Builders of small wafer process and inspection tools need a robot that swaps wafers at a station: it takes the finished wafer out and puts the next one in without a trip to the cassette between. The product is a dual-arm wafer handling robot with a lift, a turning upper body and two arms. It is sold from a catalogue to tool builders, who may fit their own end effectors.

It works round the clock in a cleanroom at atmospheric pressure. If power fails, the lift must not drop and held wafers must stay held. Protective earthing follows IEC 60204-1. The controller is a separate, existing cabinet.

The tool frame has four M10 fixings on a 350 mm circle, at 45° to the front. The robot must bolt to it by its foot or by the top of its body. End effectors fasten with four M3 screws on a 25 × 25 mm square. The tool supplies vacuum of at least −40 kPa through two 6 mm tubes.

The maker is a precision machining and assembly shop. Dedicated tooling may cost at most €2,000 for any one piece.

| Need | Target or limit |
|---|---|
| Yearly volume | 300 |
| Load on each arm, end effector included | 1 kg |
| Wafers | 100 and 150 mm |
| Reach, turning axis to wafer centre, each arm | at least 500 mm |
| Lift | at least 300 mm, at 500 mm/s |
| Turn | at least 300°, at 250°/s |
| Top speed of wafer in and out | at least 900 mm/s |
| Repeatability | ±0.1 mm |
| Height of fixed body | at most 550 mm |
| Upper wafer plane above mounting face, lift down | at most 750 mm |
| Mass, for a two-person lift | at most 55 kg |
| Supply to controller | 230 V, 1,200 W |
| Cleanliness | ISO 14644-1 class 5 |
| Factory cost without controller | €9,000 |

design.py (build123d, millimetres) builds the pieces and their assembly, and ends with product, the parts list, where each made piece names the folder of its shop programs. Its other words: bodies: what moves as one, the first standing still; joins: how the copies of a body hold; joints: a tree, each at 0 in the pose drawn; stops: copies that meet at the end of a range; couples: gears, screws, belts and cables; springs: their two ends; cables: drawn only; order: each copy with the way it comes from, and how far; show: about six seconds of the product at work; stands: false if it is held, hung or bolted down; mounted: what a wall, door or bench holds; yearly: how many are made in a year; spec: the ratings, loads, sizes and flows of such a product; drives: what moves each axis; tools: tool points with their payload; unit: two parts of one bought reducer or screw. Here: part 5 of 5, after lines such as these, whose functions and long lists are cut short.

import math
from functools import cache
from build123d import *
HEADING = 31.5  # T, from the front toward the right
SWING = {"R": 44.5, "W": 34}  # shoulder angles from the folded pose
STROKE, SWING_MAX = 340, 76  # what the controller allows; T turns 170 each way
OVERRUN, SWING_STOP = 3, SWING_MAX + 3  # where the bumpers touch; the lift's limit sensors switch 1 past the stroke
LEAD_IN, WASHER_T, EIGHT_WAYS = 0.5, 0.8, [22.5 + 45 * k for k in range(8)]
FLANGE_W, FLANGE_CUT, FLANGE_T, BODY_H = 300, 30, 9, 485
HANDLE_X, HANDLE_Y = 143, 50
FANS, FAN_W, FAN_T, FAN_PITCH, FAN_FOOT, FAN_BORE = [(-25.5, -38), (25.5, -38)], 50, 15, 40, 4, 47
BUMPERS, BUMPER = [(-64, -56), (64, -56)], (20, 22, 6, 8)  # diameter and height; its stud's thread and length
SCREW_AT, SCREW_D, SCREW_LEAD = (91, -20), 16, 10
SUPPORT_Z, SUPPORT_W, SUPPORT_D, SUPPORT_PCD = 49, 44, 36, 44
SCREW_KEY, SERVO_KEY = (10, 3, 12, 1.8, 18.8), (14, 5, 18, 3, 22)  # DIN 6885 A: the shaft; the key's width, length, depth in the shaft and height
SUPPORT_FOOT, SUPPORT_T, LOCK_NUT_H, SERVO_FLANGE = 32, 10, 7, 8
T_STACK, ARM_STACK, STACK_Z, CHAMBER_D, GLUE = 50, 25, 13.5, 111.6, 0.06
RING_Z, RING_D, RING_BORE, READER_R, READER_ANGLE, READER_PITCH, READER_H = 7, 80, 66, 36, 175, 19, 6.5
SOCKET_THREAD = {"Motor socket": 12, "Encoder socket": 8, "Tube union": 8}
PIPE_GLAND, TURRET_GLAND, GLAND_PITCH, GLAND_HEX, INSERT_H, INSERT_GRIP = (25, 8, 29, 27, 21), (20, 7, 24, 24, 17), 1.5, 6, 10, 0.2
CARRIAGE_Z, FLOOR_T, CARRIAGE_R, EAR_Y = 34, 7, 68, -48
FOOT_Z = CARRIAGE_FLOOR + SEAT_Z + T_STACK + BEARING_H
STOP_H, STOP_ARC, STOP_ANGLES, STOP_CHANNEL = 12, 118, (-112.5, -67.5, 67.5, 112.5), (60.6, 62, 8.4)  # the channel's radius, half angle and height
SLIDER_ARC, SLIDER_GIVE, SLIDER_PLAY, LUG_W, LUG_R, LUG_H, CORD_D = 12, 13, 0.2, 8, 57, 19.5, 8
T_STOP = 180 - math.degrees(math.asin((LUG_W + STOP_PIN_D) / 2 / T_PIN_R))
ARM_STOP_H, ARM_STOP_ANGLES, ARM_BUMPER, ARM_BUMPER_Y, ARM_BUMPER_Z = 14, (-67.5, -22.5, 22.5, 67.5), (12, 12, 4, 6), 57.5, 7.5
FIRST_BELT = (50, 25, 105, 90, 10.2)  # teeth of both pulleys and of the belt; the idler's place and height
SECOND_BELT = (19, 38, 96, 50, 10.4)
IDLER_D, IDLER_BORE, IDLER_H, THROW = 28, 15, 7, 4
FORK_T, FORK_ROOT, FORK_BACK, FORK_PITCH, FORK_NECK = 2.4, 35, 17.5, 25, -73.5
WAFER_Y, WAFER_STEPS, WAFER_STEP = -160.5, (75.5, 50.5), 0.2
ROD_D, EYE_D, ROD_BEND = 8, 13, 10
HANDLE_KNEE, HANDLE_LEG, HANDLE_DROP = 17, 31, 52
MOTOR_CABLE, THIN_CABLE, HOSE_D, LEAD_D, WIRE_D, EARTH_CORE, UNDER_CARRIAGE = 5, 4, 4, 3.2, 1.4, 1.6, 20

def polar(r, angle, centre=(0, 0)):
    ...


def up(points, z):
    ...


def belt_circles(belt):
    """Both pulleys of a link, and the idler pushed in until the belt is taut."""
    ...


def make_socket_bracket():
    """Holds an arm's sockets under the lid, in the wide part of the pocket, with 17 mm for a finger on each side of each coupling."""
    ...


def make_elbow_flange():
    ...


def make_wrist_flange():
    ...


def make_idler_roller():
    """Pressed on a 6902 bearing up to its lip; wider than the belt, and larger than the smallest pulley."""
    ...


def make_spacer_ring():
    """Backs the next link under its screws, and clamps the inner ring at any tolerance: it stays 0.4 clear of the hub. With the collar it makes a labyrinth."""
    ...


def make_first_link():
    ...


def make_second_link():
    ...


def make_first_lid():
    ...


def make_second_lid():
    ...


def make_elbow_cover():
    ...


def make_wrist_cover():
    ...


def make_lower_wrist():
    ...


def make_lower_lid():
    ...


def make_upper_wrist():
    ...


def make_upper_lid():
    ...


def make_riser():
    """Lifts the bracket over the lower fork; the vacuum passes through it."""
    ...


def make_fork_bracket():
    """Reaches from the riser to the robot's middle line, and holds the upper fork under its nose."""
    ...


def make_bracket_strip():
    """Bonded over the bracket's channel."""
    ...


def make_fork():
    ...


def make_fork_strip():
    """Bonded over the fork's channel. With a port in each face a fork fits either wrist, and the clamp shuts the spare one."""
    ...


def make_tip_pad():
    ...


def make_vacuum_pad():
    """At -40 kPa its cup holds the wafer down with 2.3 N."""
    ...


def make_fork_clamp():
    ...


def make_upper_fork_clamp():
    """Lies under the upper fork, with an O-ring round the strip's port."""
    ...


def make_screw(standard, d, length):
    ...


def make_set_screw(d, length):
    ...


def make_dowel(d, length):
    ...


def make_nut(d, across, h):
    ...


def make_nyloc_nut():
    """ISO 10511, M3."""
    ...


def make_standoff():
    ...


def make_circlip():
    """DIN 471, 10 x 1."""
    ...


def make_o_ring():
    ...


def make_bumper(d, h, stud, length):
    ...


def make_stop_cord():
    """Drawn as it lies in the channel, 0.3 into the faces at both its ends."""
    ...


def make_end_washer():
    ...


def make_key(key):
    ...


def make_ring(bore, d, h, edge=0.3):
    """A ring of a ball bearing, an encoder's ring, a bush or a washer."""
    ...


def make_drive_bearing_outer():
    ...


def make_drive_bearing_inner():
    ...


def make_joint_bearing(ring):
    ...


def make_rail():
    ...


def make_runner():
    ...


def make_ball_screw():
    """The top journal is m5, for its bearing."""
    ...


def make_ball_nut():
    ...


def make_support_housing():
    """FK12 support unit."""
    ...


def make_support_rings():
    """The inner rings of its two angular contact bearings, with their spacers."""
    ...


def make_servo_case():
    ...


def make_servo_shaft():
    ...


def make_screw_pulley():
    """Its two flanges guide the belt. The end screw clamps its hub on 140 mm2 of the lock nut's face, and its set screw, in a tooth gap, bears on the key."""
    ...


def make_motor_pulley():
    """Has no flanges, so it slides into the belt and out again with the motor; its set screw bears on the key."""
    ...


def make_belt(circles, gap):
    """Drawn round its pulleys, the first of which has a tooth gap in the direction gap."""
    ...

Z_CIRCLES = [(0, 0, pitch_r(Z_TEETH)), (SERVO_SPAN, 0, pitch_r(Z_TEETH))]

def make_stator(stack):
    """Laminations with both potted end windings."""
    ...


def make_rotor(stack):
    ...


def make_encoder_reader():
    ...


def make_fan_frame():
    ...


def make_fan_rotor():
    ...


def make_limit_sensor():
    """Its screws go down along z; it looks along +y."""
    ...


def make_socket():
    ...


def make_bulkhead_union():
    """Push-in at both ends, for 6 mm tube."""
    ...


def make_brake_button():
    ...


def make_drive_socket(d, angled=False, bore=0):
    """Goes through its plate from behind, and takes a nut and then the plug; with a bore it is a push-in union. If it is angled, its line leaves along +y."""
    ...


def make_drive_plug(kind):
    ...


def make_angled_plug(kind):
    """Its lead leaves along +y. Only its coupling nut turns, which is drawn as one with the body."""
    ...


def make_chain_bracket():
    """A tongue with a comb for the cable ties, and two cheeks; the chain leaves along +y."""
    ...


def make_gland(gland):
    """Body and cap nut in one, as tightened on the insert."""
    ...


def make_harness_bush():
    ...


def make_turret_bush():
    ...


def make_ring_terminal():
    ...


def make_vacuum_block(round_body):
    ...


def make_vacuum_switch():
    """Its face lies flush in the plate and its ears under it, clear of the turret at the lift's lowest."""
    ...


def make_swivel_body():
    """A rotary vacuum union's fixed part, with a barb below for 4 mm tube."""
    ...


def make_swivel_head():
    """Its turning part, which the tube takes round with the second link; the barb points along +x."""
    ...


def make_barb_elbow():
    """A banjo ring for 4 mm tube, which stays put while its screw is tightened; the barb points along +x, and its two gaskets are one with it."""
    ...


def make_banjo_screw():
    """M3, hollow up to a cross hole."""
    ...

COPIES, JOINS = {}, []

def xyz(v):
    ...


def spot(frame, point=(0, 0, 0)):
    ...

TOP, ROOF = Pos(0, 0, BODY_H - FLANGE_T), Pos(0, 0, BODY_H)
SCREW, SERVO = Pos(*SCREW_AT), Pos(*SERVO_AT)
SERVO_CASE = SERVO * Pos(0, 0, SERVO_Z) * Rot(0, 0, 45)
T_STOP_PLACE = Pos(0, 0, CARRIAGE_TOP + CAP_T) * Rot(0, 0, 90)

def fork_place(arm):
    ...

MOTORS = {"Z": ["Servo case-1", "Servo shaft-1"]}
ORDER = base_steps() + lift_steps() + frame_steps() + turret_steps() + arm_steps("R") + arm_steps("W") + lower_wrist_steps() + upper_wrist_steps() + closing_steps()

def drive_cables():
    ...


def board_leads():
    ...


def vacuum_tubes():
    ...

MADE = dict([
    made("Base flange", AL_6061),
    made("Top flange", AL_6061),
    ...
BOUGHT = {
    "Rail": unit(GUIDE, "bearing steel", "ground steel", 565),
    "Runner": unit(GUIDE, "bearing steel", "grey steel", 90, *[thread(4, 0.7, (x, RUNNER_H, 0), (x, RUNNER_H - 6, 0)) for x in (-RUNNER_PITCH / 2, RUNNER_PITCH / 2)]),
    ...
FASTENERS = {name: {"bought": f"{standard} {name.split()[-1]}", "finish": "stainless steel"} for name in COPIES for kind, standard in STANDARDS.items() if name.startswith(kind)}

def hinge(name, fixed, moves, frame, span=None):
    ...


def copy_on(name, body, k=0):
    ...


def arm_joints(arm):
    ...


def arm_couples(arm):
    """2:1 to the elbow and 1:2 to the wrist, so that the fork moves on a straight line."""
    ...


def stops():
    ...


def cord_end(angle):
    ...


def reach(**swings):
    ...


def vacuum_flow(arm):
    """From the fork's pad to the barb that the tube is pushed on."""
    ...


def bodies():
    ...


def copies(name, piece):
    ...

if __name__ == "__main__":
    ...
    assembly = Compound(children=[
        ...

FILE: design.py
        *copies("Spacer ring", make_spacer_ring()),  # Spacer ring
        *copies("First link", make_first_link()),  # First link
        *copies("Second link", make_second_link()),  # Second link
        *copies("First lid", make_first_lid()),  # First lid
        *copies("Second lid", make_second_lid()),  # Second lid
        *copies("Elbow cover", make_elbow_cover()),  # Elbow cover
        *copies("Wrist cover", make_wrist_cover()),  # Wrist cover
        *copies("Lower wrist", make_lower_wrist()),  # Lower wrist
        *copies("Lower lid", make_lower_lid()),  # Lower lid
        *copies("Upper wrist", make_upper_wrist()),  # Upper wrist
        *copies("Upper lid", make_upper_lid()),  # Upper lid
        *copies("Riser", make_riser()),  # Riser
        *copies("Fork bracket", make_fork_bracket()),  # Fork bracket
        *copies("Bracket strip", make_bracket_strip()),  # Bracket strip
        *copies("Fork", make_fork()),  # Fork
        *copies("Fork strip", make_fork_strip()),  # Fork strip
        *copies("Tip pad", make_tip_pad()),  # Tip pad
        *copies("Vacuum pad", make_vacuum_pad()),  # Vacuum pad
        *copies("Fork clamp", make_fork_clamp()),  # Fork clamp
        *copies("Upper fork clamp", make_upper_fork_clamp()),  # Upper fork clamp
        *copies("Elbow flange", make_elbow_flange()),  # Elbow flange
        *copies("Wrist flange", make_wrist_flange()),  # Wrist flange
        *copies("Idler roller", make_idler_roller()),  # Idler roller
        *copies("Socket bracket", make_socket_bracket()),  # Socket bracket

        *copies("Rail", make_rail()),  # Rail
        *copies("Runner", make_runner()),  # Runner
        *copies("Ball screw", make_ball_screw()),  # Ball screw
        *copies("Ball nut", make_ball_nut()),  # Ball nut
        *copies("Support housing", make_support_housing()),  # Support housing
        *copies("Support rings", make_support_rings()),  # Support rings
        *copies("Lock nut", make_nut(12, 19, LOCK_NUT_H)),  # Lock nut
        *copies("Top bearing inner", make_ring(10, 15.1, 8)),  # Top bearing inner
        *copies("Top bearing outer", make_ring(15.2, 26, 8)),  # Top bearing outer
        *copies("Circlip", make_circlip()),  # Circlip
        *copies("Servo case", make_servo_case()),  # Servo case
        *copies("Servo shaft", make_servo_shaft()),  # Servo shaft
        *copies("Motor pulley", make_motor_pulley()),  # Motor pulley
        *copies("Screw pulley", make_screw_pulley()),  # Screw pulley
        *copies("Motor key", make_key(SERVO_KEY)),  # Motor key
        *copies("Screw key", make_key(SCREW_KEY)),  # Screw key
        *copies("End washer", make_end_washer()),  # End washer
        *copies("Lift belt", make_belt(Z_CIRCLES, 0)),  # Lift belt
        *copies("R elbow belt", make_belt(belt_circles(FIRST_BELT), -SWING["R"])),  # R elbow belt
        *copies("W elbow belt", make_belt(belt_circles(FIRST_BELT), -SWING["W"])),  # W elbow belt
        *copies("R wrist belt", make_belt(belt_circles(SECOND_BELT), 2 * SWING["R"])),  # R wrist belt
        *copies("W wrist belt", make_belt(belt_circles(SECOND_BELT), 2 * SWING["W"])),  # W wrist belt
        *copies("Idler inner", make_ring(IDLER_BORE, 19.2, IDLER_H)),  # Idler inner
        *copies("Idler outer", make_ring(19.3, IDLER_D, IDLER_H)),  # Idler outer
        *copies("T stator", make_stator(T_STACK)),  # T stator
        *copies("T rotor", make_rotor(T_STACK)),  # T rotor
        *copies("Arm stator", make_stator(ARM_STACK)),  # Arm stator
        *copies("Arm rotor", make_rotor(ARM_STACK)),  # Arm rotor
        *copies("Drive bearing outer", make_drive_bearing_outer()),  # Drive bearing outer
        *copies("Drive bearing inner", make_drive_bearing_inner()),  # Drive bearing inner
        *copies("Joint bearing outer", make_joint_bearing(0)),  # Joint bearing outer
        *copies("Joint bearing inner", make_joint_bearing(1)),  # Joint bearing inner
        *copies("Encoder ring", make_ring(RING_BORE, RING_D, 2)),  # Encoder ring
        *copies("Encoder reader", make_encoder_reader()),  # Encoder reader
        *copies("Fan frame", make_fan_frame()),  # Fan frame
        *copies("Fan rotor", make_fan_rotor()),  # Fan rotor
        *copies("Bumper", make_bumper(*BUMPER)),  # Bumper
        *copies("Shoulder bumper", make_bumper(*ARM_BUMPER)),  # Shoulder bumper
        *copies("Stop cord", make_stop_cord()),  # Stop cord
        *copies("Limit sensor", make_limit_sensor()),  # Limit sensor
        *copies("Earth terminal", make_ring_terminal()),  # Earth terminal
        *copies("Motor socket", make_drive_socket(SOCKET_THREAD["Motor socket"])),  # Motor socket
        *copies("Motor plug", make_drive_plug("Motor")),  # Motor plug
        *copies("Encoder socket", make_drive_socket(SOCKET_THREAD["Encoder socket"])),  # Encoder socket
        *copies("Encoder plug", make_drive_plug("Encoder")),  # Encoder plug
        *copies("Angled motor socket", make_drive_socket(SOCKET_THREAD["Motor socket"], True)),  # Angled motor socket
        *copies("Angled motor plug", make_angled_plug("Motor")),  # Angled motor plug
        *copies("Angled encoder socket", make_drive_socket(SOCKET_THREAD["Encoder socket"], True)),  # Angled encoder socket
        *copies("Angled encoder plug", make_angled_plug("Encoder")),  # Angled encoder plug
        *copies("Tube union", make_drive_socket(SOCKET_THREAD["Tube union"], True, HOSE_D)),  # Tube union
        *copies("Socket nut M12", make_nut(12, 15, 4)),  # Socket nut M12
        *copies("Socket nut M8", make_nut(8, 10, 3)),  # Socket nut M8
        *copies("Chain bracket", make_chain_bracket()),  # Chain bracket
        *copies("Harness gland", make_gland(PIPE_GLAND)),  # Harness gland
        *copies("Harness bush", make_harness_bush()),  # Harness bush
        *copies("Turret gland", make_gland(TURRET_GLAND)),  # Turret gland
        *copies("Turret bush", make_turret_bush()),  # Turret bush
        *copies("Swivel body", make_swivel_body()),  # Swivel body
        *copies("Swivel head", make_swivel_head()),  # Swivel head
        *copies("Power socket", make_socket()),  # Power socket
        *copies("Signal socket", make_socket()),  # Signal socket
        *copies("IO socket", make_socket()),  # IO socket
        *copies("Brake button", make_brake_button()),  # Brake button
        *copies("Button nut", make_nut(16, 19, 3)),  # Button nut
        *copies("Bulkhead union", make_bulkhead_union()),  # Bulkhead union
        *copies("Union nut", make_nut(12, 15, 4)),  # Union nut
        *copies("Vacuum valve", make_vacuum_block(False)),  # Vacuum valve
        *copies("Vacuum filter", make_vacuum_block(True)),  # Vacuum filter
        *copies("Vacuum switch", make_vacuum_switch()),  # Vacuum switch
        *copies("Barb elbow", make_barb_elbow()),  # Barb elbow
        *copies("Banjo screw", make_banjo_screw()),  # Banjo screw
        *copies("Standoff", make_standoff()),  # Standoff
        *copies("O-ring", make_o_ring()),  # O-ring
        *copies("Cover screw", make_screw("ISO7380", 4, 8)),  # Cover screw
        *copies("Port screw", make_screw("ISO7380", 3, 4)),  # Port screw
        *copies("Button screw M2.5x5", make_screw("ISO7380", 2.5, 5)),  # Button screw M2.5x5
        *copies("Button screw M2.5x6", make_screw("ISO7380", 2.5, 6)),  # Button screw M2.5x6
        *copies("Button screw M2.5x8", make_screw("ISO7380", 2.5, 8)),  # Button screw M2.5x8
        *copies("Button screw M4x10", make_screw("ISO7380", 4, 10)),  # Button screw M4x10
        *copies("Cap screw M2.5x10", make_screw("ISO4762", 2.5, 10)),  # Cap screw M2.5x10
        *copies("Cap screw M3x6", make_screw("ISO4762", 3, 6)),  # Cap screw M3x6
        *copies("Cap screw M3x8", make_screw("ISO4762", 3, 8)),  # Cap screw M3x8
        *copies("Cap screw M3x10", make_screw("ISO4762", 3, 10)),  # Cap screw M3x10
        *copies("Cap screw M3x12", make_screw("ISO4762", 3, 12)),  # Cap screw M3x12
        *copies("Cap screw M3x20", make_screw("ISO4762", 3, 20)),  # Cap screw M3x20
        *copies("Cap screw M3x25", make_screw("ISO4762", 3, 25)),  # Cap screw M3x25
        *copies("Cap screw M4x6", make_screw("ISO4762", 4, 6)),  # Cap screw M4x6
        *copies("Cap screw M4x8", make_screw("ISO4762", 4, 8)),  # Cap screw M4x8
        *copies("Cap screw M4x10", make_screw("ISO4762", 4, 10)),  # Cap screw M4x10
        *copies("Cap screw M4x12", make_screw("ISO4762", 4, 12)),  # Cap screw M4x12
        *copies("Cap screw M4x16", make_screw("ISO4762", 4, 16)),  # Cap screw M4x16
        *copies("Cap screw M4x20", make_screw("ISO4762", 4, 20)),  # Cap screw M4x20
        *copies("Cap screw M4x25", make_screw("ISO4762", 4, 25)),  # Cap screw M4x25
        *copies("Cap screw M5x12", make_screw("ISO4762", 5, 12)),  # Cap screw M5x12
        *copies("Cap screw M5x16", make_screw("ISO4762", 5, 16)),  # Cap screw M5x16
        *copies("Cap screw M6x20", make_screw("ISO4762", 6, 20)),  # Cap screw M6x20
        *copies("Countersunk screw M2x6", make_screw("ISO10642", 2, 6)),  # Countersunk screw M2x6
        *copies("Countersunk screw M3x6", make_screw("ISO10642", 3, 6)),  # Countersunk screw M3x6
        *copies("Countersunk screw M3x8", make_screw("ISO10642", 3, 8)),  # Countersunk screw M3x8
        *copies("Countersunk screw M3x10", make_screw("ISO10642", 3, 10)),  # Countersunk screw M3x10
        *copies("Countersunk screw M3x12", make_screw("ISO10642", 3, 12)),  # Countersunk screw M3x12
        *copies("Countersunk screw M3x16", make_screw("ISO10642", 3, 16)),  # Countersunk screw M3x16
        *copies("Countersunk screw M4x12", make_screw("ISO10642", 4, 12)),  # Countersunk screw M4x12
        *copies("Countersunk screw M4x16", make_screw("ISO10642", 4, 16)),  # Countersunk screw M4x16
        *copies("Countersunk screw M5x16", make_screw("ISO10642", 5, 16)),  # Countersunk screw M5x16
        *copies("Dowel 2x6", make_dowel(2, 6)),  # Dowel 2x6
        *copies("Dowel 3x6", make_dowel(3, 6)),  # Dowel 3x6
        *copies("Dowel 3x8", make_dowel(3, 8)),  # Dowel 3x8
        *copies("Dowel 3x16", make_dowel(3, 16)),  # Dowel 3x16
        *copies("Dowel 4x12", make_dowel(4, 12)),  # Dowel 4x12
        *copies("Dowel 5x14", make_dowel(5, 14)),  # Dowel 5x14
        *copies("Dowel 8x16", make_dowel(8, 16)),  # Dowel 8x16
        *copies("Dowel 8x30", make_dowel(8, 30)),  # Dowel 8x30
        *copies("Set screw M3x4", make_set_screw(3, 4)),  # Set screw M3x4
        *copies("Set screw M3x10", make_set_screw(3, 10)),  # Set screw M3x10
        *copies("Set screw M4x4", make_set_screw(4, 4)),  # Set screw M4x4
        *copies("Set screw M4x6", make_set_screw(4, 6)),  # Set screw M4x6
        *copies("Nyloc nut M3", make_nyloc_nut()),  # Nyloc nut M3
        *copies("Washer M4", make_ring(4.3, 9, WASHER_T, 0.05)),  # Washer M4
    ])

product = {
    "name": "Dual-arm wafer handling robot",
    "yearly": 300,
    "pieces": {**MADE, **BOUGHT, **FASTENERS},
    "bodies": bodies(),
    "joins": JOINS,
    "joints": [{"name": "Z", "type": "slide", "on": "column", "moves": "carriage", "at": [0, 0, CARRIAGE_Z], "axis": [0, 0, 1], "range": [-OVERRUN, STROKE + OVERRUN]},
               hinge("T", "carriage", "turret", Pos(0, 0, FOOT_Z), [round(side * T_STOP - HEADING, 2) for side in (-1, 1)]),
               hinge("T stop", "carriage", "T stop", T_STOP_PLACE, [-SLIDER_GIVE, SLIDER_GIVE]),
               *arm_joints("R"), *arm_joints("W"),
               hinge("ball screw", "column", "ball screw", SCREW * Pos(0, 0, SUPPORT_Z)), hinge("servo shaft", "column", "servo shaft", SERVO_CASE),
               *[hinge(f"fan {k + 1}", "column", f"fan {k + 1}", fan) for k, fan in enumerate(up(FANS, FLANGE_T))]],
    "stops": stops(),  # the lift's bumpers take 9 J in 5 mm, and metal meets metal only after 6
    "springs": [{"copy": f"Stop cord-{k + 1}", "from": ["carriage", cord_end(side * STOP_CHANNEL[1])], "to": ["T stop", cord_end(side * SLIDER_ARC)]} for k, side in enumerate((1, -1))],
    "couples": [{"follows": "ball screw", "drive": "Z", "ratio": -360 / SCREW_LEAD, "between": ["Ball screw-1", "Ball nut-1"], "unit": True},
                {"follows": "servo shaft", "drive": "ball screw", "between": ["Motor pulley-1", "Screw pulley-1"], "belt": "Lift belt-1"},
                *arm_couples("R"), *arm_couples("W")],
    "drives": [{"joint": "Z", "by": MOTORS["Z"], "rated": 718, "peak": 2150, "speed": 500, "brake": True},
               {"joint": "T", "by": MOTORS["T"], "rated": 8.2, "peak": 23, "speed": 250, "brake": False},
               *[{"joint": arm, "by": MOTORS[arm], "rated": 4.3, "peak": 12, "speed": 180, "brake": False} for arm in SWING]],
    "tools": [{"on": copy_on("Fork", f"{arm} wrist"), "at": xyz(spot(fork_place(arm), (0, WAFER_Y, FORK_T))), "payload_kg": 1} for arm in SWING],  # the arm's rating, end effector included; this fork takes wafers to 150 mm, 30 g
    # Supply: the controller's cabinet takes 200 to 240 V, 5 A, and holds the four servo drives with their overload trips, the 24 V supply and the two-channel stop circuit.
    # Power socket: 230 V three phase from each drive, by a 5 mm cable to the Z servo (2.6 A, 7.8 A peak), the T motor (3.2 A, 9 A peak) and the R and W motors (1.6 A, 4.5 A peak).
    # Earth, IEC 60204-1: from the power socket to its own shell and panel and to the base flange, and by a core of each of the four motor cables to that motor. Ahead of their plugs the cores of T, R and W each go to a tag: one on the carriage, two in the turret.
    # Signal socket: 5 V 0.15 A and data from each drive, by a 4 mm cable to the Z encoder and the T, R and W read heads.
    # IO socket: 24 V 2 A and the controller's inputs and outputs, by a 5 mm cable to the interconnect board, which fuses the 24 V.
    # The cables of T, R and W pass the energy chain and end in sockets on the carriage and under the turret's lid; each stator and read head has a short lead with a plug. Glands clamp the lines of R and W at both ends of their coil.
    # From the board, by twin wires: Z brake 0.3 A (brake relay, or the release button), two valves 0.06 A (outputs) and two fans 0.14 A; by three-core leads: two limit sensors 0.01 A and two vacuum switches 0.03 A (inputs).
    # The stop button at the controller brakes all four axes with their drives, closes the Z brake and then cuts the drives (stop category 1); the valves stay open and the wafers held.
    # A drive without power shorts its motor's windings through resistors, so no axis coasts; the release button gets its 24 V only then, and lets the lift sink at about 20 mm/s.
    # Vacuum, for each fork: union, valve, filter with a branch to the switch, then 4 mm tubes to the union in the turret, to the swivel on the elbow, and to the wrist.
    # Extraction: the fans draw air in under the skirts of both shoulders, and out of the links by the hollow posts, through the vents of the turret's floor and the tube's foot, and blow it out under the base.
    # The plugs at the board and at the servo motor are not drawn
    "cables": drive_cables() + board_leads() + vacuum_tubes(),
    "order": ORDER,
    "show": [{"move": {"Z": 60, "T": -HEADING, **reach(R=-45, W=45)}, "seconds": 1},
             {"move": reach(W=-70), "seconds": 0.9}, {"move": {"Z": 75}, "seconds": 0.3}, {"move": reach(W=45), "seconds": 0.9},
             {"move": {"Z": 300, "T": 110 - HEADING}, "seconds": 1.2},
             {"move": reach(R=70), "seconds": 0.9}, {"move": {"Z": 285}, "seconds": 0.3}, {"move": reach(R=-45), "seconds": 0.9}],
    "stands": False,
    "mounted": ["Base flange-1"],
    "spec": {"grams": 50000,
             "volts": 230, "watts": 1200, "flows": [vacuum_flow(arm) for arm in SWING],
             "loads": [{"on": copy_on("Fork", "R wrist"), "newtons": 10, "way": [0, 0, -1], "at": xyz(spot(fork_place("R"), (0, WAFER_Y, FORK_T)))},
                       {"on": "Handle-1", "newtons": 490, "way": [0, 0, 1], "at": xyz(spot(ROOF * Pos(HANDLE_X, 0) * Rot(90, 0, 0), (*polar(HANDLE_LEG, -HANDLE_DROP, (HANDLE_KNEE, ROD_D / 2)), 0)))}],
             "mates": [["Base flange-1", "PCD 350"], ["Top flange-1", "PCD 350"]]},
}
